Hand-over after the visit to a maker of guided vehicles and small robots. They build the axes themselves and have the motors made under contract, sold under their own label. They need a low-voltage servo motor without gearbox or brake, about 20,000 a year.

**Performance**
- 50 W on 48 V DC: 0.16 N m continuous, 0.48 N m peak, 4,500 rpm top speed.
- Their drive gives 1.4 A continuous and 4.2 A peak. It reads absolute position within one turn over an RS485 pair, on 5 V.
- Rated torque all day, turning at 3,000 rpm or holding still, in air up to 40 °C, on an aluminium plate of at least 150 x 150 x 6 mm.
- Vehicles creep when docking, so it must turn smoothly at low speed.

**Interfaces, fixed by their gearboxes and plates**
- Flange 40 mm square, pilot 30 h7 x 2.5, two M4 on a 46 mm circle. Their fitters drive these socket screws from the motor's side with a long key.
- Shaft 8 h6, 25 mm long, for a 3 x 3 x 14 key, with M3 in the end.
- Power cable 5.4 mm, four cores of 0.5 mm²; screened encoder cable 5 mm.

**Limits**
- At most 80 mm behind the flange face and 48 mm across. Cable outlets reach no more than 36 mm from the shaft's axis, cables not counted.
- At most 450 g.
- The shaft takes 70 N sideways at the middle of the key and a 50 N push toward the motor.
- IP65 except where the shaft comes out.
- A damaged cable must be changed with hand tools, without soldering.

The maker is a small motor works. Its winding room has spindle winders only, nothing that can lay wire inside a finished core, and final assembly is by hand.

---

**What 48 V and 1.4 A leave open**

The drive almost fixes the winding. Rated torque needs 0.16 / 1.4 = 0.114 N m/A, and the peak asks the same. At 4,500 rpm the peak line voltage must stay under 48 V, so back-EMF may be at most 48 / 1.414 / 4.5 = 7.5 V per 1,000 rpm, which is 0.125 N m/A. I aim between them, at 0.12 N m/A and 7.4 V.

I take ten poles and twelve slots, with one coil on each tooth and short end turns. Four coils in series make a phase, and the phases join in star. With 40 turns a coil I expect the 7.4 V, still to be tested. Each coil then gives 1.1 V at 83 Hz, which takes 75 µWb through its tooth. Over 2.2 x 22.75 mm that is 1.5 T. The wire is 0.35 mm copper: 1.4 A is 14.6 A/mm², and 3 x 1.7 ohm x 1.4² makes 10 W of heat in cold copper, and about 13 W at 100 °C.

**Getting wound coils into a closed core**

A one-piece core is simplest, but the coils have to be wound outside it. A wound bobbin would then enter from the bore, and its outer flange, 8.4 mm wide, can't pass the 6.1 mm that its neighbours leave there. So I split the core. Twelve teeth are joined at the bore by 0.35 mm bridges into a star. Bobbins slide on from outside, and a closed yoke ring is pressed over the tips with 0.02 mm of interference. The bridges saturate and carry about a fifth of the magnets' flux past the coils. I accept that loss for a round bore and coils that any spindle can wind.

Star and yoke are 65 sheets of 0.35 mm M270-35A each, because the field alternates at 375 Hz at top speed. The rotor sees a steady field and takes 0.5 mm M400-50A. Half-sheared pegs lock the sheets together in the die. Each stack's end sheet is pierced there instead, so that finished stacks part by themselves.

For smooth creeping, the rotor has two rows of ten magnets, 3 degrees apart. Twelve slots and ten poles cog every 6 degrees, so the rows oppose each other. One rotor sheet serves both rows: its key stands 1.5 degrees off, and the second pack is turned over. A glass-fibre sleeve covers the magnets and leaves a 0.35 mm air gap.

**Frame and bearings**

Two flange corners take the customer's M4 screws, so the other two take M3 x 45 tie screws, which clamp an extruded 6063 housing between two die-cast A380 shields. A cast housing would need draft: 2 degrees over its 39 mm is 1.4 mm a side, more than the 1.1 mm of wall round the shrink fit at its thinnest. That wall lies where the housing is relieved for the M4 heads.

The housing is shrunk on the yoke at 160 °C over retaining compound. If a yoke comes out small, the compound carries the torque alone: 0.48 N m at 18 mm radius is 27 N, on some 2,500 mm² of bond.

The side load sits 19.6 mm ahead of the front bearing's middle, and the bearings are 41.9 mm apart. The front one carries 70 x 61.4 / 41.9 = 103 N, the rear one 33 N. I take a sealed 698 and a 696; their life at 3,000 rpm is still to be worked out, with the thrust below. In the C45 shaft the grinding relief under the front bearing's rear edge, 7.6 mm across, bends at 33 x 39.7 / 43 = 30 MPa before any notch factor; tripled for the notch it is 90, of the 250 or so that C45 stands in rotating bending.

I fix the rear bearing and let the front one float on a wave washer. Fixing the front one would put the housing's length into the encoder's air gap. This way the sensor and its magnet both refer to the rear shield. The 50 N push and the washer's 15 N end on a hardened retainer plate under three M2 screws, which clamp with at least 1,500 N.

**Position sensing within the length**

A magnet on the shaft's end faces an angle sensor on a board, 1.8 mm away. An optical disc would also give absolute position, but it has to stay clean through hand assembly. A brass hub holds the magnet, a moulded carrier holds the board, and a die-cast cap closes over both at 71.5 mm.

**Cables that come off without solder**

Leads soldered to the stator would be the smallest solution, but a damaged cable would then mean opening the motor. I bring the phases to a header in the housing's top, and a keyed plug meets it there. Through the rear shield they would have to pass the encoder, whose recess takes 35 mm of the 36 mm bore. The fourth core earths the housing at a screwed lug.

A moulded block closes over the connected cable, and its ribs hold a ferrule crimped on the jacket. The encoder cable enters through an M8 gland and makes one loop, so it can be plugged with the cap 25 mm off.

O-rings seal both spigots at 22% squeeze. A flat gasket seals the cap, and a shaped ring with the cable's grommet seals the block.

**Making 20,000**

That is 240,000 bobbins a year, so they are moulded, in glass-filled PPS for the heat. Shields and cap are cast, the shields with 0.4 mm of stock where fits are turned. The shaft is turned and ground, and the sheets are stamped. The twelve coils end in 24 pins, which one four-layer board joins up, so nobody sorts leads by hand. Bearings, magnets, sleeve, contacts, gland, O-rings and screws are bought.

**Order of assembly**

The bobbins are pinned and wound, slid on the star, and closed in by the yoke. Separators and connection board follow, then varnish. The housing is shrunk on, the header's pins are soldered through the open rear end, and a cover goes over the joints. The rotor gets its front bearing, then the rear shield with its bearing already clamped. The housed stator goes onto the front shield, the rotor is lowered in on a guide, and the tie screws are driven. Power cable and block come next, then hub, carrier, board and cap. Carrier and cap have screws that are not quite opposite, so each fits one way only.

**Check against the brief**

- Torque: 0.12 x 1.4 = 0.168 N m and 0.12 x 4.2 = 0.50 N m, so 0.16 and 0.48 are reached cold, with only 5% to cover friction, iron loss and an untested constant. Magnets at 80 °C lose about 7%, which leaves 0.156 and 0.47: just missed. To be tested warm. One more turn a coil would pass the 7.5 V limit, so I ask the buyer: can the drive give 1.5 and 4.5 A? Even magnets at 110 °C, 11% weaker, would then just make 0.16 and 0.48, less friction and iron loss, which have to be worked out first. It is 15% more heat and takes the hottest phase at rest to about 130 °C, for which the film between the coils has to be checked.
- 4,500 rpm: peak line voltage is 7.4 x 4.5 x 1.414 = 47 V of 48. It gets there only with almost no load. To be tested. I ask the buyer what torque they need there; more takes fewer turns and more current.
- Turning at rated torque in 40 °C: I estimate 83 to 100 °C in the winding on the given plate. To be tested. Bobbins of plain PA6, which lasts at about 100 °C, would have no margin, so they are of glass-filled PPS, which lasts at 200 °C.
- Holding rated torque at rest: to be tested. One phase may reach about 118 °C, 18 more than plain PA6 stands in the long run and 82 less than PPS does. But PPS is dearer and more brittle, so thin walls and pressed-in pins have to be tried.
- Smooth creeping: to be tested.
- Absolute position over RS485 on 5 V: the encoder board is to provide it, but its sensor and circuit aren't in the model yet; to be tested with the drive.
- Flange 40 mm square, pilot 30 h7 x 2.5, two M4 holes on 46 mm, shaft 8 h6 x 25, keyway 3 x 15.5 mm, thread M3, cables 5.4 and 5 mm: met.
- Driving the M4 screws from the motor's side: met. A skirt all round the cap would leave 1.77 mm to the key's middle, for a half key of 1.73 over its corners. Paint and casting tolerance could use that up, and then the key wouldn't pass. So the skirt is left out at these two corners, and the wall behind it is set back to the rear shield's edge. That leaves 3.1 mm, 1.4 more than the key needs. The wall is still 1.5 mm thick there, and the gasket, 0.15 mm inside that edge, stays covered.
- Length 71.5 of 80 mm, 42.7 of 48 mm across, outlets at most 34 of 36 mm from the axis: met.
- Mass 390 of 450 g: met.
- 70 N and 50 N on the shaft: shaft and retainer hold by the sums above. The bearings' life is open, and I ask the buyer for the hours. An outward pull is held by the rear ring's press fit and the hub's set screws; if they slip, the shaft moves forward until the wave washer is flat.
- IP65 except at the shaft: to be tested, with the jet also on the two corners where no skirt shields the gasket's edge.
- Cable change without soldering: met, with ready-made cables: screws, gland and plugs need only hand tools, and the encoder's plug goes on after the gland.
- Spindle winding and hand assembly: met, with loose bobbins to wind and a guide to lower the rotor on.

Two more points stay open. The housing's 1.1 mm wall is strained close to yield at its skin by the shrink fit, though the fit also limits that strain. Before release its stress must be calculated for the tightest fit; if it passes yield, the interference must come down. And the power cable leaves toward the flange, with 27 mm in which to turn away from the plate. That allows a middle radius of 24.7 mm; I ask the buyer if the cable stands it, or else the outlet must turn.

design.py (build123d, millimetres) builds the pieces and their assembly, and ends with product, the parts list, where each made piece names the folder of its shop programs. Its other words: bodies: what moves as one, the first standing still; joins: how the copies of a body hold; joints: a tree, each at 0 in the pose drawn; flexible: thin and springy; cables: drawn only; order: each copy with the way it comes from, and how far; show: about six seconds of the product at work; stands: false if it is held, hung or bolted down; mounted: what a wall, door or bench holds; part_of: the larger machine; carries: the load of its use; yearly: how many are made in a year; spec: the ratings, loads, sizes and flows of such a product; drives: what moves each axis; tools: tool points with their payload. Part 1 of 2:

FILE: design.py
"""40 mm low-voltage servo motor: 50 W, 48 V, 10 poles, 12 slots, magnetic absolute encoder, no brake."""
import math

from build123d import *

# Round pieces have the motor's axis as z, toward the cap, and y up. A name that ends in _AT is a distance behind the flange face.

# Frame section
FRAME = 40
CORNER_R = 4
RELIEF = 12.3  # from the middle to the walls of the two corner reliefs
RELIEF_R = 4.2  # leaves 7.7 round the mounting screw: an ISO 4762 M4, head 7.22 at most, on a spring washer
REAR_RELIEF_R = 6  # behind the housing only its key passes
RELIEF_EDGE_R = 1.5
HOLE_CIRCLE = 46  # 40 mm servo flange: two M4 on 46, pilot 30 h7 x 2.5
MOUNT_ANGLE = 45
TIE_ANGLE = 135
LEAD_IN = 0.3
CLEAR_M3 = 3.4
CLEAR_M25 = 2.8

# Front shield
PILOT_D = 30 - 0.01  # 30 h7
PILOT_H = 2.5
PILOT_RELIEF_W = 1
PILOT_RELIEF_DEPTH = 0.2
FLANGE_T = 6
EAR_T = 5
MOUNT_D = 4.3
MOUNT_SINK_D = 5
TIE_HOLE_D = 3.2  # ISO 273 fine, so that the shank keeps the head off the counterbore's wall
TIE_BORE_D = 5.8
TIE_BORE_DEPTH = 4
POCKET_IN_R = 11.2
POCKET_OUT_R = 13.7
POCKET_RIB = 4
POCKET_FLOOR_R = 0.5
SHAFT_HOLE_D = 12
FRONT_LIP_AT = -1.3
FRONT_BOSS_R = 12
FRONT_WEB = 3
CAST_STOCK = 0.4
CAST_R = 0.8
CAST_DRAFT = 2
CORE_DRAFT = 6
MOULD_DRAFT = 1
EDGE_R = 0.4  # the outer edges of cap and block
RIB_DRAFT = 0.5

# Housing and the shields' spigots
HOUSING_L = 39
REAR_BORE = 36  # JS6
SHRINK_FIT = 0.05  # at most. The housing goes on at 160 C over retaining compound, which holds a yoke that is blanked small, and holds when the motor is hot
STATOR_D = REAR_BORE + SHRINK_FIT
BOND_GAP = 0.03  # on diameter
FRONT_BORE = 35  # its step is the stator's shoulder
SPIGOT_L = 3
SPIGOT_LEAD = 0.5
SPIGOT_PLAY = 0.03
SPIGOT_IN_R = 15.3
O_RING_CORD = 1
GROOVE_DEPTH = 0.78  # from the bore: 22% squeeze
GROOVE_W = 1.4
GROOVE_MID = 1.4  # from the joint face
CLOCK_PIN = (1.5, 3)  # a spring pin under the block, in the groove of the yoke
CLOCK_PIN_AT = 32.5
CLOCK_PIN_REACH = 0.45  # into the bore
LEAD_SLOT_W = 2.5
LEAD_SLOT_L = 7.5
LEAD_AT = 39.8
EARTH_AT = 41.6
EARTH_Y = 5.8
EARTH_PAD_D = 4  # milled to bright metal and masked from the paint
EARTH_PAD_RUN = 1.6
EARTH_PAD_DEPTH = 0.1

# Rear shield
REAR_AT = FLANGE_T + HOUSING_L
REAR_T = 4.5
REAR_GROOVE_MID = 1.2  # from the joint face
REAR_SPIGOT_LEAD = 0.7  # long and deep: it passes under the earth screw's tip
RECESS_D = 35  # pilot of the encoder carrier
RECESS_FLOOR = 1.5
REAR_BOSS_R = 9
REAR_LIP = 2.3
REAR_LIP_D = 12
BEARING_PINCH = 0.15  # the outer ring, which may be 0.12 narrower, stands this proud, so the retainer clamps it
RETAINER_CIRCLE = 20
RETAINER_ANGLES = (90, 210, 330)  # three M2 at their usual 0.2 N m, 500 to 670 N each
RETAINER_T = 2  # hardened to 40 HRC: those screws take it to half its yield
RETAINER_D = 19.8
RETAINER_BORE = 10  # passes the sleeve that presses the inner ring on
RETAINER_EAR_R = 3.6  # clear of the encoder carrier wherever the screws' play leaves it
RETAINER_HOLE = 2.4  # ISO 273 medium

# Encoder cap
LENGTH = 71.5
GASKET_T = 0.8
CAP_STOP_H = 0.65  # the cap's screws draw it down on two stops: 19% squeeze
CAP_STOP_W = 6.4
CAP_STOP_FROM = 0.6  # outward of the screw, so that the gasket passes inside
CAP_STOP_CLEAR = 1.9  # round the screw: its hole is drilled between two flat faces
GASKET_IN_R = 15.8
CAP_AT = REAR_AT + REAR_T + CAP_STOP_H
CAP_L = LENGTH - CAP_AT
CAP_R = 21.2
CAP_IN_R = 18.4
CAP_END = 2
CAP_DRAFT = 1.5
CAP_IN_DRAFT = 2.3
SKIRT_L = 2.5
SKIRT_PLAY = 0.15
SKIRT_PROUD = 1.35
CAP_FLANGE_T = 1.2
SEAT_W = 17.3  # the gland's seat runs from the middle to this side wall
CAP_BOSS_TOP = 14.4
CAP_FAR_BOSS_TOP = 15.3
CAP_SCREW_CIRCLE = 40.6
CAP_SCREW_ANGLES = (149, 326)  # not quite opposite, so the cap fits one way only
CAP_SCREW_L = 22
CAP_SCREW_SEAT = 17.5
SCALLOP_CIRCLE = 43.2
SCALLOP_R = 4.3
SCALLOP_DEPTH = 3
GLAND_AT = 65
GLAND_Y = -9.2
GLAND_THREAD = 8  # M8 x 1
GLAND_PAD = 16.4  # underside of the pad that takes the thread
GLAND_SEAT = 20.6  # a spot face, square to the gland
GLAND_SPOT_D = 13.5
GLAND_D = 13.2
GLAND_COLLAR_H = 5.6  # the cap nut is round this far, and runs out in a cone between its flats
GLAND_FLATS = 12
GLAND_CORNERS_D = 12.9
GLAND_FLATS_H = (6.6, 8.8)
GLAND_CROWN_D = 9.6
GLAND_CROWN_R = 1.2
GLAND_H = 10.6
GLAND_NUT_THREAD = 10  # M10 x 1
GLAND_FOOT = (11.4, 10, 2)  # the body's flange, under the nut's skirt: across, spanner flats, high
GLAND_BODY_H = 6
GLAND_STEM_L = 4.5
GLAND_INSERT = (7.4, 2.6, 8.2, 9.8)  # across; its foot, where its cone begins, and its top
GLAND_CORD = 1  # an 8 x 1 O-ring
GLAND_RECESS = (10.6, 0.78)  # across and deep: 22% squeeze, 77% full
ENCODER_CABLE_D = 5
SERVICE_LOOP_R = 6.5  # 42 mm of core at least, so the plug is mated with the cap 25 mm off
SERVICE_LOOP_H = 7  # its middle above the axis

# Power block, from the middle between its screws
BLOCK_AT = 36.8
BLOCK_FRONT = -7.8
BLOCK_REAR = 8.9
BLOCK_HALF = 10.4
BLOCK_NOSE_HALF = 7.5
BLOCK_KNEE = -0.8
BLOCK_H = 12.3
SHOULDER_H = 7
RIDGE_HALF = 5.6
RIDGE_FRONT = -7.2
RIDGE_REAR = 2.7
BLOCK_WALL = 1.8
BLOCK_ROOF = 1.5
ROOM_FRONT = RIDGE_FRONT + BLOCK_ROOF
BLOCK_SCREW_Y = 8.1
ARCH_R = 4.7
ARCH_PROUD = 0.4
OUTLET_H = 5.8
OUTLET_R = 3.8  # a notch, open below: the block goes on over the plugged cable
OUTLET_DRAFT = 3
GROMMET_R = 4.1
GROMMET_PROUD = 1.2
GROMMET_SQUEEZE = 0.25  # in the notch, and 0.1 more on the cable: 24%
POWER_CABLE_D = 5.4
CORE_WIRE_D = 1.4  # 0.5 mm2
FERRULE_FLATS = 7
FERRULE_L = 2.5
FERRULE_PLAY = 0.1
ANCHOR_RIB = 1  # one before the ferrule and one behind it
ANCHOR_GAP = 4.8  # in the rear rib, for the cores
FERRULE_FRONT = ROOM_FRONT + ANCHOR_RIB + FERRULE_PLAY
LUG_W = 1.4
LUG_T = 0.8
LOCK_WASHER = (2.2, 4, 0.35)  # Schnorr S2: bore, outside, thickness
LUG_REACH = 3
LUG_OFFSET = 0.8  # its tongue passes behind the plug
LUG_H = 8.2
SEAL_W = 0.9
SEAL_T = 1
SEAL_REBATE = 0.8
BLOCK_RELIEF = 0.3  # under its rear lip, which overhangs the rear shield's cast rim: the block seats on the housing alone

# Power header and plug, from the top of the housing
CONTACT_PITCH = 2.5
CONTACT_PIN = (0.8, 12)  # across, long
CONTACT_PIN_TOP = 4
CONTACT_GRIP = 0.02
CONTACT_NECK = (0.1, 0.8)  # deep, long: it keys a contact into the moulding
HEADER_R = 1.75
HEADER_T = 1
HEADER_PLAY = 0.05
HEADER_SPIGOT_L = 2
HEADER_TONGUE_R = 0.85  # keeps the pins from the ring's solder joints
HEADER_TONGUE_L = 4.8
HEADER_KEY = (1.2, 3.4, 2)  # deep, wide, high: a plug that is turned round lands on it
PLUG_W = 3
PLUG_L = 8
PLUG_H = 5.6
PLUG_FLOOR = 0.8
PLUG_KEYWAY = 0.4
SOCKET_D = 1.6
SOCKET_L = 4.3
SOCKET_BORE = 1.1  # the pin may stand 0.1 off its middle: the clip's fingers follow it
SOCKET_BORE_L = 2.6
CLIP_T = 0.06
CLIP_L = 2
CLIP_BAND = 0.4  # at each end: its foot in the socket, and its grip on the pin
CORE_H = 5.3  # where the cores are soldered into the sockets
PLUG_STOP_Y = 3  # two ribs in the block keep the plug down

# Stator: a star of twelve teeth, which takes the wound bobbins from outside and is pressed into a closed yoke ring
SLOTS = 12
SHEET_T = 0.35
SHEETS = 65
STACK_L = SHEETS * SHEET_T
STACK_END = 34.4
STACK_AT = STACK_END - STACK_L
STACK_MID = STACK_AT + STACK_L / 2
STATOR_BORE = 22
BRIDGE = SHEET_T  # joins the teeth at the bore; it saturates, and takes a fifth of the magnets' flux past the coils
STAR_R = STATOR_BORE / 2 + BRIDGE
TOOTH_W = 2.2
TOOTH_ROOT_R = 0.5
YOKE_FACE = 16.55  # from the axis, along the tooth
YOKE_CORNER_R = 5
NOTCH_DEPTH = 0.25  # a notch in the yoke keys each tooth's chamfered tip
STAR_PRESS = 0.02  # across two tips
BACK_GROOVE_W = CLOCK_PIN[0] + 0.1
BACK_GROOVE_DEPTH = CLOCK_PIN_REACH + 0.05
CLOCK_ANGLE = 90
INTERLOCK_D = 1  # a peg, sheared half through, which stands in the next sheet's pit
TOOTH_INTERLOCK_D = 0.8
TOOTH_INTERLOCK_R = 14
YOKE_INTERLOCK_D = 0.6
YOKE_INTERLOCK_R = 17.35
YOKE_INTERLOCK_ANGLES = range(37, 360, 60)  # beside every other notch

# Bobbin, coil and connection ring
BOBBIN_WALL = 0.45
BOBBIN_PLAY = 0.05  # beside the tooth and under the yoke; twice that at the stack's ends
BOBBIN_END = 0.7
BOBBIN_CORNER_R = 0.5
BOBBIN_OVERHANG = 2.3  # past the stack
FLANGE_GAPS = (0.05, 0.11)  # inner and outer, from the slot's middle: the separator stops on the one and stands in the other
SEPARATOR_T = 0.19
BOBBIN_R = STAR_R - BOBBIN_PLAY  # the inner flange is flat, and the round bridges fall away under it
WINDOW_R = BOBBIN_R + BOBBIN_WALL  # where the winding begins
WINDOW_END = YOKE_FACE - BOBBIN_PLAY - BOBBIN_WALL
WINDOW_H = WINDOW_END - WINDOW_R
WIRE_D = 0.35  # copper; 0.385 over its class F enamel. 1.7 ohms a phase: 14.6 A/mm2 and 10 W at the rated current
ROWS = 11
WIRE_PITCH = WINDOW_H / ROWS
LAYERS = (range(ROWS), range(ROWS - 2, -1, -1), range(1, ROWS), range(ROWS - 3, -1, -1))  # the rows that each fills: 40 turns, 7.4 V/krpm and 0.12 N m/A
LEAD_BEND_R = 0.4
LEAD_NOTCH_Z = STACK_L / 2 + BOBBIN_WALL
LEAD_NOTCH_W = 1
WRAP_GAP = 0.7  # between bobbin and ring, for the wire ends
RING_SEAT_W = 0.6
BARREL_W = TOOTH_W + 2 * (BOBBIN_PLAY + BOBBIN_WALL)
BARREL_L = STACK_L + 2 * BOBBIN_END
PIN_SIDE = 0.5
PIN_BARB = 0.6
PIN_POINT = 0.3
PIN_R = 16.65
PIN_PITCH = 1.8
PIN_L = 3.7
PIN_DEPTH = 1.7
PIN_BLOCK_R = 17.4
PIN_BLOCK_W = 3.1
RING_AT = STACK_END + BOBBIN_OVERHANG + WRAP_GAP
RING_T = 0.8
RING_OUT_R = 17.8
RING_IN_R = 10.9
POST_R = 13.4
POST_D = 1
FORK_D = 1.8
FORK_H = 2.3
FORK_PLAY = 0.05  # beside the header's pin, whose point finds a fork that stands 0.3 off
FORK_SINK = 0.4  # under that pin, for the stack's tolerance
POST_HOLE = 1.1
PIN_HOLE = 1  # 0.15 of float round the pin's corners
COVER_R = 17.9  # its feet centre it in the housing, so that the rotor passes its bore
COVER_TOP_R = 17.2  # clear of the earth screw's tip
COVER_T = 0.9
COVER_H = 3.5
COVER_GAP = 9  # for the header
COVER_NOTCH = (4, 1.2)  # wide, high: over each coil's two pins and their solder
COVER_GATE_FLAT = 17.6  # from the axis: it keeps the gate's vestige off the housing's bore

# Rotor
POLES = 10
ROW_SKEW = 3  # the key stands half of it off a pole, and the second pack is turned over
ROTOR_SHEET_T = 0.5  # its flux is steady, so it takes a thicker strip than the stator
PACK_SHEETS = 23
PACK_L = PACK_SHEETS * ROTOR_SHEET_T
CORE_AT = STACK_MID - PACK_L
CORE_END = STACK_MID + PACK_L
CORE_D = 16.1
CORE_SEAT_D = 9
CORE_PRESS = 0.03  # over a straight knurl, drawn plain
CORE_KEYWAY_FLOOR = 3.5  # from the axis
CORE_KEY_PLAY = 0.02
CORE_INTERLOCK_R = 6.3
RIB_W = 0.5
RIB_H = 0.4
MAGNET_BOND = 0.05
MAGNET_H = 2.3
MAGNET_EDGE = 2
MAGNET_SPAN = 31  # degrees
MAGNET_END_PLAY = 0.3
MAGNET_L = PACK_L - MAGNET_END_PLAY
MAGNET_CHAMFER = 0.2
SLEEVE_BORE = 21  # 0.1 of adhesive a side over the magnets' crowns
SLEEVE_D = 21.3  # 0.35 air gap
DISC_D = 20
DISC_T = 1.5

# Shaft and bearings
SHAFT_D = 8 - 0.004  # 8 h6
SHAFT_OUT = 25
SHAFT_CHAMFER = 0.4
KEY_W = 3  # DIN 6885 keyway for a 3 x 3 x 14 key
KEY_DEPTH = 1.8
KEY_L = 15.5
KEY_ANGLE = 250
END_THREAD = 3
END_THREAD_L = 6
END_SINK_D = 3.4
END_DRILL_L = 8.5
FRONT_BEARING = (8, 11.5, 19, 6)  # 698: bore, inner ring, outside, width
REAR_BEARING = (6, 8.9, 15, 5)  # 696
JOURNAL_PRESS = 0.005  # k5
SEAT_PLAY = 0.01  # H7
WAVE_H = 0.6  # as fitted; 1.2 free, about 15 N
FRONT_BEARING_AT = FRONT_LIP_AT + WAVE_H
REAR_BEARING_AT = REAR_AT + RECESS_FLOOR + BEARING_PINCH - REAR_BEARING[3]
HUB_AT = REAR_BEARING_AT + REAR_BEARING[3]
SNAP_T = 0.8  # the groove's width
SNAP_PLAY = 0.1
SNAP_GROOVE_D = 7.6
SNAP_D = 9.8
UNDERCUT = 0.2  # grinding reliefs, as wide as the snap ring's groove
COLLAR_D = 10.5
REAR_SHOULDER_D = 8
TAIL_L = 6.8  # in the hub
TAIL_FLAT = 2.6  # from the axis
TAIL_FLAT_L = 4
CENTRE_HOLE_D = 2
SNAP_AT = FRONT_BEARING_AT - SNAP_T
COLLAR_AT = FRONT_BEARING_AT + FRONT_BEARING[3]
CORE_SEAT_AT = CORE_AT - DISC_T
CORE_SEAT_END = CORE_END + DISC_T + 0.5
CORE_LEAD = 1.5
CORE_KEYWAY = (CORE_AT + 0.1, REAR_BEARING_AT - 0.1)  # the centres of its ends: it runs out at the shoulder
SHAFT_END = HUB_AT + TAIL_L

# Encoder
HUB_D = 12
HUB_NOSE_D = 8.4
HUB_NOSE_L = 2.8
HUB_BORE_L = 7
HUB_WEB_D = 4.5
HUB_L = 10
HUB_PLAY = 0.02  # off the shaft
SET_SCREW_Z = 5.2
SET_SCREW_ANGLES = (0, 270)
SENSE_MAGNET = (6, 2)
CARRIER_AT = REAR_AT + RECESS_FLOOR
CARRIER_PITCH = 29
CARRIER_ANGLES = (120, 285)  # not opposite, so the encoder fits one way only
CARRIER_FOOT_T = 1.5
CARRIER_R = 15.5
CARRIER_WALL = 1.5
CARRIER_H = 13.2  # leaves 1.8 between magnet and sensor
CARRIER_WINDOW = 8
CARRIER_GATE_FLAT = 16.6  # from the axis: it keeps the gate's vestige off the shield's pilot
BOARD_R = 16.2
BOARD_T = 1.6
BOARD_PITCH = 25
BOARD_SCREW_ANGLE = 60
BOARD_HOLE = 2.4
BOARD_BOSS_R = 2.4
BOARD_PILOT_D = 1.8
BOARD_PILOT_L = 5.5
BOARD_AT = CARRIER_AT + CARRIER_H
PEG_R = 14.5
PEG_HOLE = 1.5
PEG_D = PEG_HOLE - 0.2
PEG_ANGLES = (150, 345)
SOCKET_XY = (GLAND_Y, -1)
SOCKET_POLES = 5
SOCKET_PITCH = 1.25

AXIS_Z = FRAME / 2 + SKIRT_PROUD
TOP_Z = AXIS_Z + FRAME / 2
STANDING = (Align.CENTER, Align.CENTER, Align.MIN)


def polar(radius, angle):
    return radius * math.cos(math.radians(angle)), radius * math.sin(math.radians(angle))


def pair(circle, angle):
    """Two opposite places on a hole circle."""
    return [polar(circle / 2, angle), polar(circle / 2, angle + 180)]


def around(circle, angles):
    return [polar(circle / 2, angle) for angle in angles]


def slope(height, angle):
    return height * math.tan(math.radians(angle))


def drafted(outline, z, height, angle):
    """The outline extruded up from z, its sides leaning in by the draft angle."""
    with BuildPart() as prism:
        extrude(Pos(0, 0, z) * outline, amount=height, dir=(0, 0, 1))
        draft([f for f in prism.faces() if abs(f.normal_at().Z) < 0.1], Plane.XY.offset(z), angle)
    return prism.part


def half_section(*corners):
    """A face through (radius, z) corners, to revolve about z; a third number rounds its corner."""
    with BuildSketch(Plane.XZ) as section:
        with BuildLine():
            Polyline(*[corner[:2] for corner in corners], close=True)
        make_face()
        for r, z, rounding in (corner for corner in corners if len(corner) == 3):
            fillet(section.vertices().sort_by_distance((r, z, 0))[0], rounding)
    return section.sketch


def corner_reliefs(grow=0.0, radius=RELIEF_R):
    with BuildSketch() as reliefs:
        middle = RELIEF + grow + FRAME / 4
        with Locations((middle, middle), (-middle, -middle)):
            RectangleRounded(FRAME / 2, FRAME / 2, radius - grow)
    return reliefs.sketch


def frame_outline(grow=0.0, radius=REAR_RELIEF_R):
    """The square, relieved behind the two mounting holes."""
    reliefs = corner_reliefs(grow, radius)
    with BuildSketch() as outline:
        RectangleRounded(FRAME + 2 * grow, FRAME + 2 * grow, CORNER_R + grow)
        add(reliefs, mode=Mode.SUBTRACT)
        fillet([v for v in outline.vertices() if abs(abs(v.X + v.Y) - FRAME / 2 - RELIEF - 2 * grow) < 0.01], RELIEF_EDGE_R + grow)
    return outline.sketch


def spigot_profile(bore, face, way, groove=GROOVE_MID, lead=SPIGOT_LEAD, drop=LEAD_IN):
    """(radius, z) along a spigot with its O-ring groove, from the joint face to the tip."""
    r, root = (bore - SPIGOT_PLAY) / 2, bore / 2 - GROOVE_DEPTH
    near, far = groove - GROOVE_W / 2, groove + GROOVE_W / 2
    steps = [(r, 0), (r, near), (root, near), (root, far), (r, far), (r, SPIGOT_L - lead), (r - drop, SPIGOT_L)]
    return [(radius, face + way * z) for radius, z in steps]


def front_shield_casting():
    seat_r = FRONT_BEARING[2] / 2 - CAST_STOCK
    back, tip = FLANGE_T + CAST_STOCK, FLANGE_T + SPIGOT_L + CAST_STOCK
    pilot_r, spigot_r, hole_r = PILOT_D / 2 + CAST_STOCK, FRONT_BORE / 2 + CAST_STOCK, SHAFT_HOLE_D / 2 - CAST_STOCK
    with BuildPart() as casting:
        with BuildSketch(Plane.XY.offset(-CAST_STOCK)):
            RectangleRounded(FRAME, FRAME, CORNER_R)
        extrude(amount=back + CAST_STOCK, taper=CAST_DRAFT)
        add([drafted(relief, EAR_T, back - EAR_T, -CORE_DRAFT) for relief in corner_reliefs(-0.2).faces()], mode=Mode.SUBTRACT)
        revolve(half_section((0, -PILOT_H), (pilot_r, -PILOT_H), (pilot_r + 0.2, -CAST_STOCK, CAST_R), (pilot_r + 2, -CAST_STOCK), (pilot_r + 2, 0), (0, 0)), Axis.Z)
        revolve(half_section((0, EAR_T), (spigot_r + 1, EAR_T), (spigot_r + 1, back), (spigot_r + 0.2, back, CAST_R), (spigot_r, tip), (0, tip)), Axis.Z)
        # Cored from behind: bearing seat, and a moat round its boss
        revolve(half_section((0, -PILOT_H), (hole_r - 0.2, -PILOT_H), (hole_r + 0.05, FRONT_LIP_AT + CAST_STOCK), (seat_r - 0.35, FRONT_LIP_AT + CAST_STOCK, CAST_R),
                             (seat_r + 0.1, FLANGE_T), (FRONT_BOSS_R, FLANGE_T), (FRONT_BOSS_R + 0.3, FRONT_WEB, CAST_R), (SPIGOT_IN_R - 0.3, FRONT_WEB, CAST_R),
                             (SPIGOT_IN_R + 0.2, tip), (0, tip)), Axis.Z, mode=Mode.SUBTRACT)
        # Four arc pockets in the pilot
        with BuildSketch(mode=Mode.PRIVATE) as pockets:
            Circle(POCKET_OUT_R)
            Circle(POCKET_IN_R, mode=Mode.SUBTRACT)
            Rectangle(FRAME, POCKET_RIB, mode=Mode.SUBTRACT)
            Rectangle(POCKET_RIB, FRAME, mode=Mode.SUBTRACT)
            fillet(pockets.vertices(), 0.9)
        add([drafted(pocket, -PILOT_H, PILOT_H, CORE_DRAFT) for pocket in pockets.faces()], mode=Mode.SUBTRACT)
        fillet(casting.edges(Select.LAST).group_by(Axis.Z)[-1], POCKET_FLOOR_R)
    return casting.part


def make_front_shield():
    seat_r, pilot_r = (FRONT_BEARING[2] + SEAT_PLAY) / 2, PILOT_D / 2
    tip = FLANGE_T + SPIGOT_L
    with BuildPart() as shield:
        add(front_shield_casting())
        # Flange face and pilot, with a relief at its root
        revolve(half_section((pilot_r - LEAD_IN, -PILOT_H), (pilot_r, LEAD_IN - PILOT_H), (pilot_r, PILOT_RELIEF_DEPTH), (pilot_r + PILOT_RELIEF_W, PILOT_RELIEF_DEPTH),
                             (pilot_r + PILOT_RELIEF_W, 0), (FRAME, 0), (FRAME, -PILOT_H)), Axis.Z, mode=Mode.SUBTRACT)
        # Joint face, spigot and bearing seat
        revolve(half_section((FRAME, FLANGE_T), *spigot_profile(FRONT_BORE, FLANGE_T, 1), (0, tip), (0, tip + 1), (FRAME, tip + 1)), Axis.Z, mode=Mode.SUBTRACT)
        revolve(half_section((0, -PILOT_H), (SHAFT_HOLE_D / 2, -PILOT_H), (SHAFT_HOLE_D / 2, FRONT_LIP_AT), (seat_r, FRONT_LIP_AT), (seat_r, FLANGE_T - LEAD_IN),
                             (seat_r + LEAD_IN, FLANGE_T), (0, FLANGE_T)), Axis.Z, mode=Mode.SUBTRACT)
        with Locations(*[Location((x, y, 0), (180, 0, 0)) for x, y in pair(HOLE_CIRCLE, MOUNT_ANGLE)]):
            CounterSinkHole(MOUNT_D / 2, MOUNT_SINK_D / 2, counter_sink_angle=90)
        with Locations(*[Location((x, y, 0), (180, 0, 0)) for x, y in pair(HOLE_CIRCLE, TIE_ANGLE)]):
            CounterBoreHole(TIE_HOLE_D / 2, TIE_BORE_D / 2, TIE_BORE_DEPTH)
    return shield.part


def make_housing():
    shoulder, front_r, rear_r = STACK_AT - FLANGE_T, FRONT_BORE / 2, REAR_BORE / 2
    top = Plane(origin=(0, FRAME / 2, -FLANGE_T), x_dir=(0, 0, 1), z_dir=(0, 1, 0))
    with BuildPart() as housing:
        extrude(frame_outline(radius=RELIEF_R), amount=HOUSING_L)
        with Locations(*pair(HOLE_CIRCLE, TIE_ANGLE)):
            Hole(CLEAR_M3 / 2)
        # Stepped bore, with a lead-in for the O-ring at each end
        revolve(half_section((0, 0), (front_r + LEAD_IN, 0), (front_r, 2 * LEAD_IN), (front_r, shoulder), (rear_r + UNDERCUT, shoulder),
                             (rear_r + UNDERCUT, shoulder + SNAP_T), (rear_r, shoulder + SNAP_T), (rear_r, HOUSING_L - 2 * LEAD_IN),
                             (rear_r + LEAD_IN, HOUSING_L), (0, HOUSING_L)), Axis.Z, mode=Mode.SUBTRACT)
        # Under the block: the header's slot, two M2.5, the earth screw's M2 and the clocking pin's hole
        with BuildSketch(top):
            with Locations((LEAD_AT, 0)):
                SlotOverall(LEAD_SLOT_L, LEAD_SLOT_W, rotation=90)
            with Locations((BLOCK_AT, BLOCK_SCREW_Y), (BLOCK_AT, -BLOCK_SCREW_Y)):
                Circle(2.5 / 2)
            with Locations((EARTH_AT, EARTH_Y)):
                Circle(2 / 2)
            with Locations((CLOCK_PIN_AT, 0)):
                Circle(CLOCK_PIN[0] / 2)
        extrude(amount=-FRAME / 4, mode=Mode.SUBTRACT)
        # The earth lug's bare pad
        with BuildSketch(top):
            with Locations((EARTH_AT, EARTH_Y - EARTH_PAD_RUN / 2)):
                SlotCenterToCenter(EARTH_PAD_RUN, EARTH_PAD_D, rotation=90)
        extrude(amount=-EARTH_PAD_DEPTH, mode=Mode.SUBTRACT)
    return housing.part


def rear_shield_casting():
    seat_r, seat = REAR_BEARING[2] / 2 - CAST_STOCK, REAR_BEARING_AT - REAR_AT
    spigot_r, hole_r, recess_r = REAR_BORE / 2 + CAST_STOCK, REAR_LIP_D / 2 - CAST_STOCK, RECESS_D / 2 - CAST_STOCK
    nose, back, floor = seat - REAR_LIP, REAR_T + CAST_STOCK, RECESS_FLOOR + CAST_STOCK
    with BuildPart() as casting:
        add(drafted(frame_outline(), -CAST_STOCK, back + CAST_STOCK, CAST_DRAFT))
        revolve(half_section((0, nose), (REAR_BOSS_R - 0.2, nose), (REAR_BOSS_R, -SPIGOT_L, CAST_R), (spigot_r, -SPIGOT_L),
                             (spigot_r + 0.2, -CAST_STOCK, 0.6), (spigot_r + 0.85, -CAST_STOCK), (spigot_r + 0.85, 0), (0, 0)), Axis.Z)
        revolve(half_section((0, nose), (hole_r - 0.2, nose), (hole_r + 0.05, seat + CAST_STOCK), (seat_r - 0.3, seat + CAST_STOCK, CAST_R), (seat_r + 0.1, floor),
                             (recess_r - 0.25, floor, CAST_R), (recess_r + 0.1, back), (0, back)), Axis.Z, mode=Mode.SUBTRACT)
    return casting.part


def rear_shield_bore():
    """(radius, z) from the back face inward: the carrier's pilot, the bearing seat and its lip."""
    seat_r, seat, recess_r = (REAR_BEARING[2] + SEAT_PLAY) / 2, REAR_BEARING_AT - REAR_AT, RECESS_D / 2
    return [(recess_r + LEAD_IN, REAR_T), (recess_r, REAR_T - LEAD_IN), (recess_r, RECESS_FLOOR), (seat_r + LEAD_IN, RECESS_FLOOR), (seat_r, RECESS_FLOOR - LEAD_IN),
            (seat_r, seat), (REAR_LIP_D / 2, seat), (REAR_LIP_D / 2, seat - REAR_LIP - 1)]


def rear_spigot():
    return spigot_profile(REAR_BORE, 0, -1, REAR_GROOVE_MID, REAR_SPIGOT_LEAD, REAR_SPIGOT_LEAD)


def make_rear_shield():
    bore, spigot = rear_shield_bore(), rear_spigot()
    with BuildPart() as shield:
        add(rear_shield_casting())
        revolve(half_section((FRAME, 0), *spigot, (FRAME, -SPIGOT_L)), Axis.Z, mode=Mode.SUBTRACT)
        revolve(half_section((0, REAR_T + 1), (FRAME, REAR_T + 1), (FRAME, REAR_T), *bore, (0, bore[-1][1])), Axis.Z, mode=Mode.SUBTRACT)
        with Locations(*pair(HOLE_CIRCLE, TIE_ANGLE), *around(CARRIER_PITCH, CARRIER_ANGLES)):
            Hole(3 / 2)
        with Locations(*around(CAP_SCREW_CIRCLE, CAP_SCREW_ANGLES)):
            Hole(2.5 / 2)
        with Locations(*around(RETAINER_CIRCLE, RETAINER_ANGLES)):
            Hole(2 / 2, SPIGOT_L + CAST_R)
    return shield.part


def cap_outline():
    """A round cup, squared out on one side for the gland's seat, and at both screws."""
    with BuildSketch() as outline:
        Circle(CAP_R)
        Rectangle(SEAT_W, CAP_R, align=(Align.MAX, Align.MIN))
        Rectangle(CAP_R, CAP_BOSS_TOP, align=(Align.MAX, Align.MIN))
        Rectangle(CAP_R, CAP_FAR_BOSS_TOP, align=(Align.MIN, Align.MAX))
        at_boss = lambda: [v for v in outline.vertices() if min(abs(v.Y - CAP_BOSS_TOP), abs(v.Y + CAP_FAR_BOSS_TOP)) < 0.01]
        fillet([v for v in at_boss() if abs(v.X) < CAP_R - 1], 0.4)
        fillet([v for v in at_boss() if abs(v.X) > CAP_R - 1], 3.2)
        fillet([v for v in outline.vertices() if v.Y > CAP_R - 0.01 and v.X < -1], 1.2)
    return outline.sketch


def cap_room():
    with BuildSketch() as room:
        Circle(CAP_IN_R)
        Rectangle(SEAT_W - CAP_R + CAP_IN_R, CAP_IN_R, align=(Align.MAX, Align.MIN))
        fillet([v for v in room.vertices() if v.X < -1], 1.5)
    return room.sketch


def gland_plane():
    """The spot face under the gland."""
    return Plane(origin=(GLAND_Y, GLAND_SEAT, GLAND_AT - CAP_AT), x_dir=(1, 0, 0), z_dir=(0, 1, 0))


def cap_hollow():
    """The room inside, less a column along each screw, a pad under its head and a pad for the gland."""
    screws, depth = around(CAP_SCREW_CIRCLE, CAP_SCREW_ANGLES), CAP_L - CAP_END
    with BuildPart() as room:
        add(drafted(cap_room(), 0, depth, CAP_IN_DRAFT))
        fillet(room.edges().group_by(Axis.Z)[-1], CAST_R)
        with Locations(*screws):
            Cone(2.6, 2.6 + slope(depth, CAP_IN_DRAFT), depth, align=STANDING, mode=Mode.SUBTRACT)
            with Locations((0, 0, CAP_SCREW_SEAT - 1.5)):
                Cone(4, 4.4, depth - CAP_SCREW_SEAT + 2, align=STANDING, mode=Mode.SUBTRACT)
        with BuildSketch(Plane(origin=(GLAND_Y - 1, GLAND_PAD + 2.5, depth), x_dir=(1, 0, 0), z_dir=(0, 0, -1))):
            RectangleRounded(GLAND_THREAD + 8, 5, 1)
        extrude(amount=depth - (GLAND_AT - CAP_AT) + GLAND_THREAD / 2 + 2, taper=CAP_IN_DRAFT + 1, mode=Mode.SUBTRACT)
    return room.part


def cap_stops(grow=0.0, whole=False):
    """A land that half rings each screw and runs out to the skirt."""
    with BuildSketch() as stops:
        for x, y in around(CAP_SCREW_CIRCLE, CAP_SCREW_ANGLES):
            long = FRAME / 2 + SKIRT_PROUD / 2 - abs(x) - CAP_STOP_FROM
            with Locations((x + math.copysign(CAP_STOP_FROM + long / 2, x), y)):
                RectangleRounded(long + 2 * grow, CAP_STOP_W + 2 * grow, 0.5 + grow)
            if not whole:
                with Locations((x, y)):
                    Circle(CAP_STOP_CLEAR, mode=Mode.SUBTRACT)
    return stops.sketch


def encoder_cap_casting():
    with BuildPart() as cap:
        add(drafted(frame_outline(SKIRT_PROUD), -SKIRT_L, SKIRT_L + CAP_FLANGE_T, CAP_DRAFT))
        fillet(cap.edges().group_by(Axis.Z)[-1], EDGE_R)
        add(drafted(frame_outline(SKIRT_PLAY), -SKIRT_L, SKIRT_L, CAST_DRAFT), mode=Mode.SUBTRACT)
        fillet(cap.edges().filter_by_position(Axis.Z, -0.01, 0.01), POCKET_FLOOR_R)
        add([drafted(stop, -CAP_STOP_H, CAP_STOP_H + 0.5, -CAST_DRAFT) for stop in cap_stops().faces()])
        add(drafted(cap_outline(), 0, CAP_L, CAP_DRAFT))
        fillet(cap.edges().group_by(Axis.Z)[-1], EDGE_R)
        add(cap_hollow(), mode=Mode.SUBTRACT)
        with Locations(*[(x, y, CAP_L - SCALLOP_DEPTH) for x, y in around(SCALLOP_CIRCLE, CAP_SCREW_ANGLES)]):
            Cone(SCALLOP_R - 0.1, SCALLOP_R, SCALLOP_DEPTH, align=STANDING, mode=Mode.SUBTRACT)
        with Locations(*[(x, y, CAP_SCREW_SEAT) for x, y in around(CAP_SCREW_CIRCLE, CAP_SCREW_ANGLES)]):
            Cone(2.35, 2.55, SCALLOP_DEPTH, align=STANDING, mode=Mode.SUBTRACT)
        # Two corners are open for the mounting screws' key: no skirt, and the wall set back to the rear shield's edge, which still covers the gasket
        add([drafted(relief, -SKIRT_L, SKIRT_L, CAST_DRAFT) for relief in corner_reliefs(-2 * POCKET_FLOOR_R, REAR_RELIEF_R).faces()], mode=Mode.SUBTRACT)
        add([drafted(relief, 0, CAP_L, -CAP_DRAFT) for relief in corner_reliefs(radius=REAR_RELIEF_R).faces()], mode=Mode.SUBTRACT)
    return cap.part


def make_encoder_cap():
    with BuildPart() as cap:
        add(encoder_cap_casting())
        with Locations(*around(CAP_SCREW_CIRCLE, CAP_SCREW_ANGLES)):
            Hole(CLEAR_M25 / 2)
        with BuildSketch(gland_plane()):
            Circle(GLAND_SPOT_D / 2)
        extrude(amount=CAP_END, mode=Mode.SUBTRACT)
        with BuildSketch(gland_plane()):
            Circle(GLAND_THREAD / 2)
        extrude(amount=GLAND_PAD - GLAND_SEAT - LEAD_IN, mode=Mode.SUBTRACT)
    return cap.part


def mirrored_outline(*corners):
    """A face symmetric about x, through the (x, y, radius) corners of one half."""
    both = [*[(x, -y, r) for x, y, r in corners], *corners[::-1]]
    with BuildSketch() as outline:
        Polygon(*[(x, y) for x, y, _ in both], align=None)
        for x, y, r in both:
            fillet(outline.vertices().sort_by_distance((x, y, 0))[0], r)
    return outline.sketch


def block_room(grow=0.0):
    front, rear, half = ROOM_FRONT - grow, BLOCK_REAR - BLOCK_WALL + grow, BLOCK_HALF - BLOCK_WALL + grow
    boss = 3.1 - grow
    return mirrored_outline((front, BLOCK_SCREW_Y - boss, 0.8 + grow), (boss, BLOCK_SCREW_Y - boss, 2.6 - grow), (boss, half, 0.8 + grow), (rear, half, 0.8 + grow))


def arch(radius, front, rear, lean, foot=0.0):
    """Round over the cable's axis and widening down to the foot, from x = front to rear."""
    side, rise = polar(radius, lean)
    toe = side + slope(OUTLET_H + rise - foot, lean)
    with BuildPart() as arched:
        with BuildSketch(Plane.YZ.offset(front)):
            with BuildLine():
                Polyline((-side, OUTLET_H + rise), (-toe, foot), (toe, foot), (side, OUTLET_H + rise))
                ThreePointArc((side, OUTLET_H + rise), (0, OUTLET_H + radius), (-side, OUTLET_H + rise))
            make_face()
        extrude(amount=rear - front)
    return arched.part


def patch(front, rear, width, y=0.0):
    """A rectangle from x = front to rear."""
    with BuildSketch() as rectangle:
        with Locations((front, y)):
            Rectangle(rear - front, width, align=(Align.MIN, Align.CENTER))
    return rectangle.sketch


def block_ribs():
    """The cable's anchor: a rib before the ferrule, cheeks along its flats and a rib behind it; and two stops over the plug."""
    pocket_front, pocket_rear = FERRULE_FRONT - FERRULE_PLAY, FERRULE_FRONT + FERRULE_L + FERRULE_PLAY
    lean, stop = slope(OUTLET_H, RIB_DRAFT), LEAD_AT - BLOCK_AT - ANCHOR_RIB / 2
    with BuildPart() as ribs:
        add(drafted(patch(ROOM_FRONT - ANCHOR_RIB, pocket_front + FERRULE_L / 2, 2 * BLOCK_HALF), 0, BLOCK_H, -RIB_DRAFT))
        add(drafted(patch(pocket_front - lean, pocket_rear, FERRULE_FLATS + 2 * (FERRULE_PLAY + lean)), 0, BLOCK_H, RIB_DRAFT), mode=Mode.SUBTRACT)
        add(arch(POWER_CABLE_D / 2 + FERRULE_PLAY, BLOCK_FRONT, pocket_rear, RIB_DRAFT), mode=Mode.SUBTRACT)
        add(drafted(patch(pocket_rear + lean, pocket_rear + ANCHOR_RIB, 2 * BLOCK_HALF), 0, BLOCK_H, -RIB_DRAFT) - arch(ANCHOR_GAP / 2, pocket_front, 0, RIB_DRAFT))
        for side in (-1, 1):
            add(drafted(patch(stop, stop + ANCHOR_RIB, 2 * ANCHOR_RIB, side * (PLUG_STOP_Y + ANCHOR_RIB)), HEADER_T + PLUG_H + 2 * FERRULE_PLAY, BLOCK_H / 2, -MOULD_DRAFT))
    return ribs.part


def block_hollow():
    """Room for the plug and the earth lug, the seal's rebate and the outlet's notch."""
    inner, step, half = RIDGE_HALF - BLOCK_ROOF + 0.2, RIDGE_REAR + BLOCK_ROOF, BLOCK_HALF - BLOCK_WALL
    attic = mirrored_outline((ROOM_FRONT, inner, 0.3), (step, inner, 2.6), (step, half, 0.8), (BLOCK_REAR - BLOCK_WALL, half, 0.8))
    with BuildPart() as hollow:
        add(drafted(block_room(), 0, SHOULDER_H - BLOCK_WALL, MOULD_DRAFT))
        add(drafted(attic, 0, BLOCK_H - BLOCK_ROOF, MOULD_DRAFT))
        add(block_ribs(), mode=Mode.SUBTRACT)
        extrude(block_room(SEAL_W), amount=SEAL_REBATE)
        add(arch(OUTLET_R, BLOCK_FRONT - ARCH_PROUD - 1, ROOM_FRONT, OUTLET_DRAFT))
        add(arch(POWER_CABLE_D / 2 + FERRULE_PLAY, BLOCK_FRONT, FERRULE_FRONT, RIB_DRAFT))
    return hollow.part


def block_relief(reach=FRAME / 2):
    """What is taken from under the rear lip."""
    return drafted(patch(BLOCK_REAR - BLOCK_WALL, reach, FRAME), 0, BLOCK_RELIEF, CORE_DRAFT)


def make_power_block():
    foot = SHOULDER_H - 2 * EDGE_R
    inset = slope(foot, MOULD_DRAFT)
    rear, half = BLOCK_REAR - inset, BLOCK_HALF - inset
    with BuildPart() as block:
        base = mirrored_outline((BLOCK_FRONT, BLOCK_NOSE_HALF, 2), (BLOCK_KNEE, BLOCK_HALF, 3), (BLOCK_REAR, BLOCK_HALF, 1.2))
        add(drafted(base, 0, SHOULDER_H, MOULD_DRAFT))
        fillet(block.edges().group_by(Axis.Z)[-1], EDGE_R)
        ridge = mirrored_outline((RIDGE_FRONT, RIDGE_HALF, 1), (RIDGE_REAR, RIDGE_HALF, 2.5), (RIDGE_REAR, half, 0.8), (rear, half, 1.2 - inset))
        add(drafted(ridge, foot, BLOCK_H - foot, MOULD_DRAFT))
        fillet(block.edges().group_by(Axis.Z)[-1], 0.6)
        add(arch(ARCH_R, BLOCK_FRONT - ARCH_PROUD, ROOM_FRONT, OUTLET_DRAFT))  # round the cable outlet
        add([block_hollow(), block_relief()], mode=Mode.SUBTRACT)
        with Locations((0, BLOCK_SCREW_Y), (0, -BLOCK_SCREW_Y)):
            Hole(CLEAR_M25 / 2)
    return block.part


def make_block_seal():
    """A ring under the block, in one piece with the grommet that fills the outlet."""
    foot, face = (SEAL_REBATE - SEAL_T) / 2, BLOCK_FRONT - ARCH_PROUD
    head = Plane(origin=(face, 0, OUTLET_H), z_dir=(-1, 0, 0))
    with BuildPart() as seal:
        with BuildSketch(Plane.XY.offset(foot)):
            add(block_room(SEAL_W))
            add(block_room(), mode=Mode.SUBTRACT)
        extrude(amount=SEAL_T)
        add(arch(OUTLET_R + GROMMET_SQUEEZE, face, ROOM_FRONT, OUTLET_DRAFT, foot))
        with BuildSketch(head):
            Circle(GROMMET_R)
        extrude(amount=GROMMET_PROUD)
        fillet(seal.edges().group_by(Axis.X)[0], 1)
        with BuildSketch(head):
            Circle(POWER_CABLE_D / 2 - 0.1)
        extrude(amount=ROOM_FRONT - face, both=True, mode=Mode.SUBTRACT)
    return seal.part


def spanner_flats(across, z):
    """What six flats take off, as a flat outline at height z."""
    with BuildSketch(Plane.XY.offset(z)) as flats:
        Circle(GLAND_D)
        RegularPolygon(across / 2, 6, major_radius=False, mode=Mode.SUBTRACT)
    return flats.sketch


def make_gland_body():  # a threaded nipple, which the nut covers
    bore, (recess_d, depth), (foot_d, flats, foot_h), (room_d, floor, _, _) = ENCODER_CABLE_D / 2 + 0.15, GLAND_RECESS, GLAND_FOOT, GLAND_INSERT
    with BuildPart() as body:
        revolve(half_section((bore, -GLAND_STEM_L), (GLAND_THREAD / 2, -GLAND_STEM_L), (GLAND_THREAD / 2, depth), (recess_d / 2, depth), (recess_d / 2, 0), (foot_d / 2, 0),
                             (foot_d / 2, foot_h), (GLAND_NUT_THREAD / 2, foot_h), (GLAND_NUT_THREAD / 2, GLAND_BODY_H), (room_d / 2, GLAND_BODY_H), (room_d / 2, floor),
                             (bore, floor)), Axis.Z)
        extrude(spanner_flats(flats, foot_h), amount=-foot_h / 2, mode=Mode.SUBTRACT)
    return body.part


def make_gland_nut():
    """A round collar with shallow flats and a low crown. Inside, its cone closes the insert on the cable."""
    (foot_d, _, foot_h), (room_d, _, cone, top), (low, high) = GLAND_FOOT, GLAND_INSERT, GLAND_FLATS_H
    skirt, thread, mouth, sole = foot_d / 2 + 0.1, GLAND_NUT_THREAD / 2, ENCODER_CABLE_D / 2 + 0.05, 0.1
    with BuildPart() as nut:
        revolve(half_section((0, low - 1), (GLAND_CORNERS_D / 2, low - 1), (GLAND_CORNERS_D / 2, high, 0.4), (0, high)), Axis.Z)
        extrude(spanner_flats(GLAND_FLATS, 0), amount=GLAND_H, mode=Mode.SUBTRACT)
        revolve(half_section((0, sole), (GLAND_D / 2, sole, 0.3), (GLAND_D / 2, GLAND_COLLAR_H, 1), (GLAND_FLATS / 2 - 0.1, low), (GLAND_CROWN_D / 2, low),
                             (GLAND_CROWN_D / 2, GLAND_H, GLAND_CROWN_R), (0, GLAND_H)), Axis.Z)
        revolve(half_section((0, sole), (skirt, sole), (skirt, foot_h + 0.4), (thread, foot_h + 0.4), (thread, GLAND_BODY_H + 0.6), (room_d / 2, GLAND_BODY_H + 0.6),
                             (room_d / 2, cone), (mouth + 0.5, top), (mouth, top), (mouth, GLAND_H), (0, GLAND_H)), Axis.Z, mode=Mode.SUBTRACT)
    return nut.part


def make_gland_insert():
    bore, (d, foot, cone, top) = ENCODER_CABLE_D / 2, GLAND_INSERT
    with BuildPart() as insert:
        revolve(half_section((bore, foot), (d / 2, foot), (d / 2, cone), (bore + 0.55, top), (bore, top)), Axis.Z)
    return insert.part


def make_gland_o_ring():  # 8 x 1
    with BuildPart() as o_ring:
        Torus((GLAND_THREAD + GLAND_CORD) / 2, GLAND_CORD / 2)
    return o_ring.part


def shaft_profile():
    """(radius, z) from the output tip to the encoder end."""
    out_r, front_r, rear_r = SHAFT_D / 2, (FRONT_BEARING[0] + JOURNAL_PRESS) / 2, (REAR_BEARING[0] + JOURNAL_PRESS) / 2
    core_r, collar_r, shoulder_r, tail_r = (CORE_SEAT_D + CORE_PRESS) / 2, COLLAR_D / 2, REAR_SHOULDER_D / 2, (REAR_BEARING[0] - HUB_PLAY) / 2
    relief = lambda r, start: [(r - UNDERCUT, start), (r - UNDERCUT, start + SNAP_T)]
    return [(out_r - SHAFT_CHAMFER, -SHAFT_OUT), (out_r, SHAFT_CHAMFER - SHAFT_OUT), (out_r, SNAP_AT), (SNAP_GROOVE_D / 2, SNAP_AT), (SNAP_GROOVE_D / 2, FRONT_BEARING_AT),
            (front_r, FRONT_BEARING_AT), (front_r, COLLAR_AT - SNAP_T), *relief(front_r, COLLAR_AT - SNAP_T), (collar_r, COLLAR_AT), (collar_r, CORE_SEAT_AT),
            (core_r, CORE_SEAT_AT), (core_r, CORE_SEAT_END), (shoulder_r, CORE_SEAT_END + CORE_LEAD), (shoulder_r, REAR_BEARING_AT), *relief(rear_r, REAR_BEARING_AT),
            (rear_r, REAR_BEARING_AT + SNAP_T), (rear_r, HUB_AT), (tail_r, HUB_AT), (tail_r, SHAFT_END - SHAFT_CHAMFER), (tail_r - SHAFT_CHAMFER, SHAFT_END)]

def make_shaft():
    with BuildPart() as shaft:
        revolve(half_section((0, -SHAFT_OUT), *shaft_profile(), (CENTRE_HOLE_D / 2, SHAFT_END), (0, SHAFT_END - slope(CENTRE_HOLE_D / 2, 60))), Axis.Z)
        revolve(half_section(*[(r, depth - SHAFT_OUT) for r, depth in [(0, 0), (END_SINK_D / 2, 0), (END_THREAD / 2, 0.2), (END_THREAD / 2, END_THREAD_L), (1.25, END_THREAD_L),
                                                                       (1.25, END_DRILL_L), (0, END_DRILL_L + 0.75)]]), Axis.Z, mode=Mode.SUBTRACT)
        with BuildSketch(Plane.YZ.offset(SHAFT_D / 2 - KEY_DEPTH)):
            with Locations((0, -SHAFT_OUT)):
                SlotOverall(2 * KEY_L, KEY_W, rotation=90)
        extrude(amount=SHAFT_D, mode=Mode.SUBTRACT)
        with BuildSketch(Plane.YZ.offset(CORE_KEYWAY_FLOOR)):  # clocks the two rotor packs
            SlotCenterPoint((0, sum(CORE_KEYWAY) / 2), (0, CORE_KEYWAY[0]), KEY_W)
        extrude(amount=SHAFT_D, mode=Mode.SUBTRACT)
        with Locations((TAIL_FLAT, 0, SHAFT_END)):  # flat for the hub's first set screw
            Box(SHAFT_D, SHAFT_D, TAIL_FLAT_L, align=(Align.MIN, Align.CENTER, Align.MAX), mode=Mode.SUBTRACT)
    return shaft.part


def lamination(outline, interlocks, last, thickness=SHEET_T, peg_d=INTERLOCK_D):
    """A sheet with its half-sheared pegs; the last of a stack is pierced there instead, so that the stacks part as they leave the die."""
    with BuildPart() as sheet:
        extrude(outline, amount=thickness, dir=(0, 0, 1))
        with Locations(*interlocks):
            Cylinder(peg_d / 2, thickness if last else thickness / 2, align=STANDING, mode=Mode.SUBTRACT)
            if not last:
                with Locations((0, 0, thickness)):
                    Cylinder(peg_d / 2, thickness / 2, align=STANDING)
    return sheet.part


def tooth_angles():
    return [k * 360 / SLOTS for k in range(SLOTS)]


def teeth(tip):
    """Twelve bars from the axis out to their chamfered tips."""
    with BuildSketch() as bars:
        with PolarLocations(0, SLOTS):
            Polygon((0, -TOOTH_W / 2), (tip - NOTCH_DEPTH, -TOOTH_W / 2), (tip, NOTCH_DEPTH - TOOTH_W / 2), (tip, TOOTH_W / 2 - NOTCH_DEPTH),
                    (tip - NOTCH_DEPTH, TOOTH_W / 2), (0, TOOTH_W / 2), align=None)
    return bars.sketch


def star_outline():
    with BuildSketch() as outline:
        add(teeth(YOKE_FACE + NOTCH_DEPTH + STAR_PRESS / 2))
        Circle(STAR_R)
        fillet([v for v in outline.vertices() if abs(math.hypot(v.X, v.Y) - STAR_R) < 0.01], TOOTH_ROOT_R)
        Circle(STATOR_BORE / 2, mode=Mode.SUBTRACT)
    return outline.sketch


def yoke_bore(inset=0.0):
    """A flat across each tooth, and round corners between them."""
    with BuildSketch() as bore:
        RegularPolygon(YOKE_FACE - inset, SLOTS, major_radius=False, rotation=180 / SLOTS)
        fillet(bore.vertices(), YOKE_CORNER_R - inset)
    return bore.sketch


def yoke_outline():
    """The clocking pin's groove lies along x."""
    with BuildSketch() as outline:
        Circle(STATOR_D / 2)
        add([yoke_bore(), teeth(YOKE_FACE + NOTCH_DEPTH)], mode=Mode.SUBTRACT)
        with Locations((STATOR_D / 2, 0)):
            RectangleRounded(2 * BACK_GROOVE_DEPTH, BACK_GROOVE_W, SHEET_T / 2, mode=Mode.SUBTRACT)
    return outline.sketch


def make_stator_sheet():  # the star
    return lamination(star_outline(), around(2 * TOOTH_INTERLOCK_R, tooth_angles()), last=False, peg_d=TOOTH_INTERLOCK_D)


def make_stator_end_sheet():
    return lamination(star_outline(), around(2 * TOOTH_INTERLOCK_R, tooth_angles()), last=True, peg_d=TOOTH_INTERLOCK_D)


def make_yoke_sheet():
    return lamination(yoke_outline(), around(2 * YOKE_INTERLOCK_R, YOKE_INTERLOCK_ANGLES), last=False, peg_d=YOKE_INTERLOCK_D)


def make_yoke_end_sheet():
    return lamination(yoke_outline(), around(2 * YOKE_INTERLOCK_R, YOKE_INTERLOCK_ANGLES), last=True, peg_d=YOKE_INTERLOCK_D)


def tooth_share(inner, outer, gap):
    """One tooth's share of the circle between two distances along it."""
    edge = lambda x: slope(x, 180 / SLOTS) - gap / math.cos(math.pi / SLOTS)
    with BuildSketch() as outline:
        Polygon((inner, -edge(inner)), (outer, -edge(outer)), (outer, edge(outer)), (inner, edge(inner)), align=None)
    return outline.sketch


def bobbin_bore():
    """The tooth's way through, narrowest in its middle, with a lead-in that clears the tooth's root."""
    wide, long, half = TOOTH_W + 2 * BOBBIN_PLAY, STACK_L + 4 * BOBBIN_PLAY, WINDOW_H / 2 + BOBBIN_WALL
    with BuildPart() as bore:
        with BuildSketch(Plane.YZ.offset(BOBBIN_R + half)):
            Rectangle(wide, long)
        extrude(amount=half, both=True, taper=-RIB_DRAFT)
        with BuildSketch(Plane.YZ.offset(BOBBIN_R)):
            Rectangle(wide + 2 * LEAD_IN, long + 2 * LEAD_IN)
        extrude(amount=2 * LEAD_IN, taper=45)
    return bore.part


def make_bobbin():
    """Wound on a mandrel and slid onto its tooth; its flanges line star and yoke. The tooth runs along x; z = 0 is its middle."""
    face, end, (inner_gap, outer_gap) = STACK_L / 2 + 2 * BOBBIN_PLAY, STACK_L / 2 + BOBBIN_OVERHANG, FLANGE_GAPS
    lining = yoke_bore(BOBBIN_PLAY) & tooth_share(WINDOW_END, STATOR_D, outer_gap)
    with BuildPart() as bobbin:
        extrude(tooth_share(BOBBIN_R, WINDOW_R, inner_gap), amount=end, both=True)
        extrude(lining, amount=end, both=True)
        chamfer([e for e in bobbin.edges().group_by(Axis.Z)[0] if min(v.X for v in e.vertices()) > WINDOW_END + BOBBIN_PLAY], LEAD_IN)  # for the yoke
        with BuildSketch(Plane.YZ.offset(WINDOW_R)):
            RectangleRounded(BARREL_W, BARREL_L, BOBBIN_CORNER_R)
        extrude(amount=WINDOW_H)
        # Block for the two pins, behind the yoke, and the connection ring's seats
        with Locations((WINDOW_END, 0, end)):
            Box(PIN_BLOCK_R - WINDOW_END, PIN_BLOCK_W, end - face - BOBBIN_PLAY, align=(Align.MIN, Align.CENTER, Align.MAX))
            Box(PIN_BLOCK_R - WINDOW_END, RING_SEAT_W, WRAP_GAP, align=(Align.MIN, Align.CENTER, Align.MIN))
        with Locations((BOBBIN_R, 0, end)):
            Box(BOBBIN_WALL, PIN_BLOCK_W, WRAP_GAP, align=(Align.MIN, Align.CENTER, Align.MIN))
        add(bobbin_bore(), mode=Mode.SUBTRACT)
        # The wire's way in; its floor covers the yoke's edge
        ramp = 0.25
        with BuildSketch(Plane.XZ.offset(-PIN_BLOCK_W / 2)):
            Polygon((WINDOW_END, LEAD_NOTCH_Z - ramp), (WINDOW_END + ramp, LEAD_NOTCH_Z), (PIN_BLOCK_R, LEAD_NOTCH_Z), (PIN_BLOCK_R, STACK_L), (WINDOW_END, STACK_L), align=None)
        extrude(amount=-LEAD_NOTCH_W, mode=Mode.SUBTRACT)
        with Locations((PIN_R, PIN_PITCH / 2, end), (PIN_R, -PIN_PITCH / 2, end)):
            Box(PIN_SIDE - 0.04, PIN_SIDE - 0.04, 2 * PIN_DEPTH, mode=Mode.SUBTRACT)
    return bobbin.part


def make_phase_separator():  # polyester film between two coils, along x from the inner flanges to the outer ones
    slant = math.cos(math.pi / SLOTS)
    inner, outer = WINDOW_R / slant + BOBBIN_PLAY, (YOKE_FACE - YOKE_CORNER_R) / slant + YOKE_CORNER_R - BOBBIN_PLAY
    with BuildPart() as separator:
        with BuildSketch():
            with Locations((inner, 0)):
                RectangleRounded(outer - inner, STACK_L + 2 * BOBBIN_OVERHANG, 0.5, align=(Align.MIN, Align.CENTER))
        extrude(amount=SEPARATOR_T)
    return separator.part


def coil_moves():
    """The wire's start and its moves (straight length, then a square bend: new direction, radius, step along the tooth).
    It runs from the first pin through the flange's notch, to and fro in layers, and up to the second pin."""
    x, y, z = Vector(1, 0, 0), Vector(0, 1, 0), Vector(0, 0, 1)
    side, end, lead = BARREL_L - 2 * BOBBIN_CORNER_R, BARREL_W - 2 * BOBBIN_CORNER_R, LEAD_BEND_R
    radius = lambda layer: BOBBIN_CORNER_R + (layer + 0.5) * WIRE_PITCH
    start = Vector(PIN_R + (PIN_SIDE + WIRE_D) / 2, PIN_PITCH / 2 - PIN_SIDE, STACK_L / 2 + BOBBIN_OVERHANG + lead)
    notch, reach = LEAD_NOTCH_Z + lead / 2, start.X - (WINDOW_END - WIRE_PITCH / 2) - 2 * lead
    tail = lambda layer: end / 2 + radius(layer) - start.Y - lead
    moves, down = [(tail(0), -z, lead, 0), (start.Z - notch - 2 * lead, -x, lead, 0), (reach, -z, lead, 0)], notch - lead + side / 2
    turns = [(layer, row) for layer, rows in enumerate(LAYERS) for row in rows]
    # Each turn moves over by one row at the rear end; a layer's last turn climbs at the front end
    for (layer, row), (next_layer, next_row) in zip(turns, [*turns[1:], (len(LAYERS) - 1, -1)]):
        now, then, way = radius(layer), radius(next_layer), LAYERS[next_layer].step
        jump, step = (row - next_row + way) * WIRE_PITCH, -way * WIRE_PITCH / 2
        moves += [(down + then - now, -y, now, 0), (end, z, then, jump), (side, y, then, step), (end, -z, then, step)]
        down = side
    moves[-2:] = [(side / 2 + start.Z - lead, x, lead, 0), (reach, y, lead, 0), (tail(len(LAYERS) - 1), y, 0, 0)]
    return start, moves


def make_coil():  # in the bobbin's coordinates
    (at, moves), way = coil_moves(), Vector(0, 1, 0)
    with BuildPart() as coil:
        with BuildSketch(Plane(origin=at, z_dir=way)):
            Circle(WIRE_D / 2)
        with BuildLine() as wire:
            for length, toward, radius, step in moves:
                at = Line(at, at + way * length) @ 1
                bend = [at + toward * (radius - polar(radius, a)[0]) + way * polar(radius, a)[1] + Vector(step * a / 90, 0, 0) for a in range(0, 91, 15)]
                if step:
                    Spline(*bend, tangents=(way, toward))
                elif radius:
                    ThreePointArc(*bend[::3])
                at, way = bend[-1], toward
        sweep(path=wire.wire())
    return coil.part


def make_terminal_pin():  # pointed, with a swaged barb, which holds it when soldering softens the bobbin
    with BuildPart() as pin:
        with BuildSketch():
            Rectangle(PIN_SIDE, PIN_SIDE)
        extrude(amount=PIN_L - PIN_POINT)
        extrude(pin.faces().sort_by(Axis.Z)[-1], amount=PIN_POINT, taper=30)
        with BuildSketch(Plane.XY.offset(PIN_DEPTH / 2)):
            Rectangle(PIN_BARB, PIN_BARB)
        extrude(amount=-PIN_SIDE, taper=8)
    return pin.part
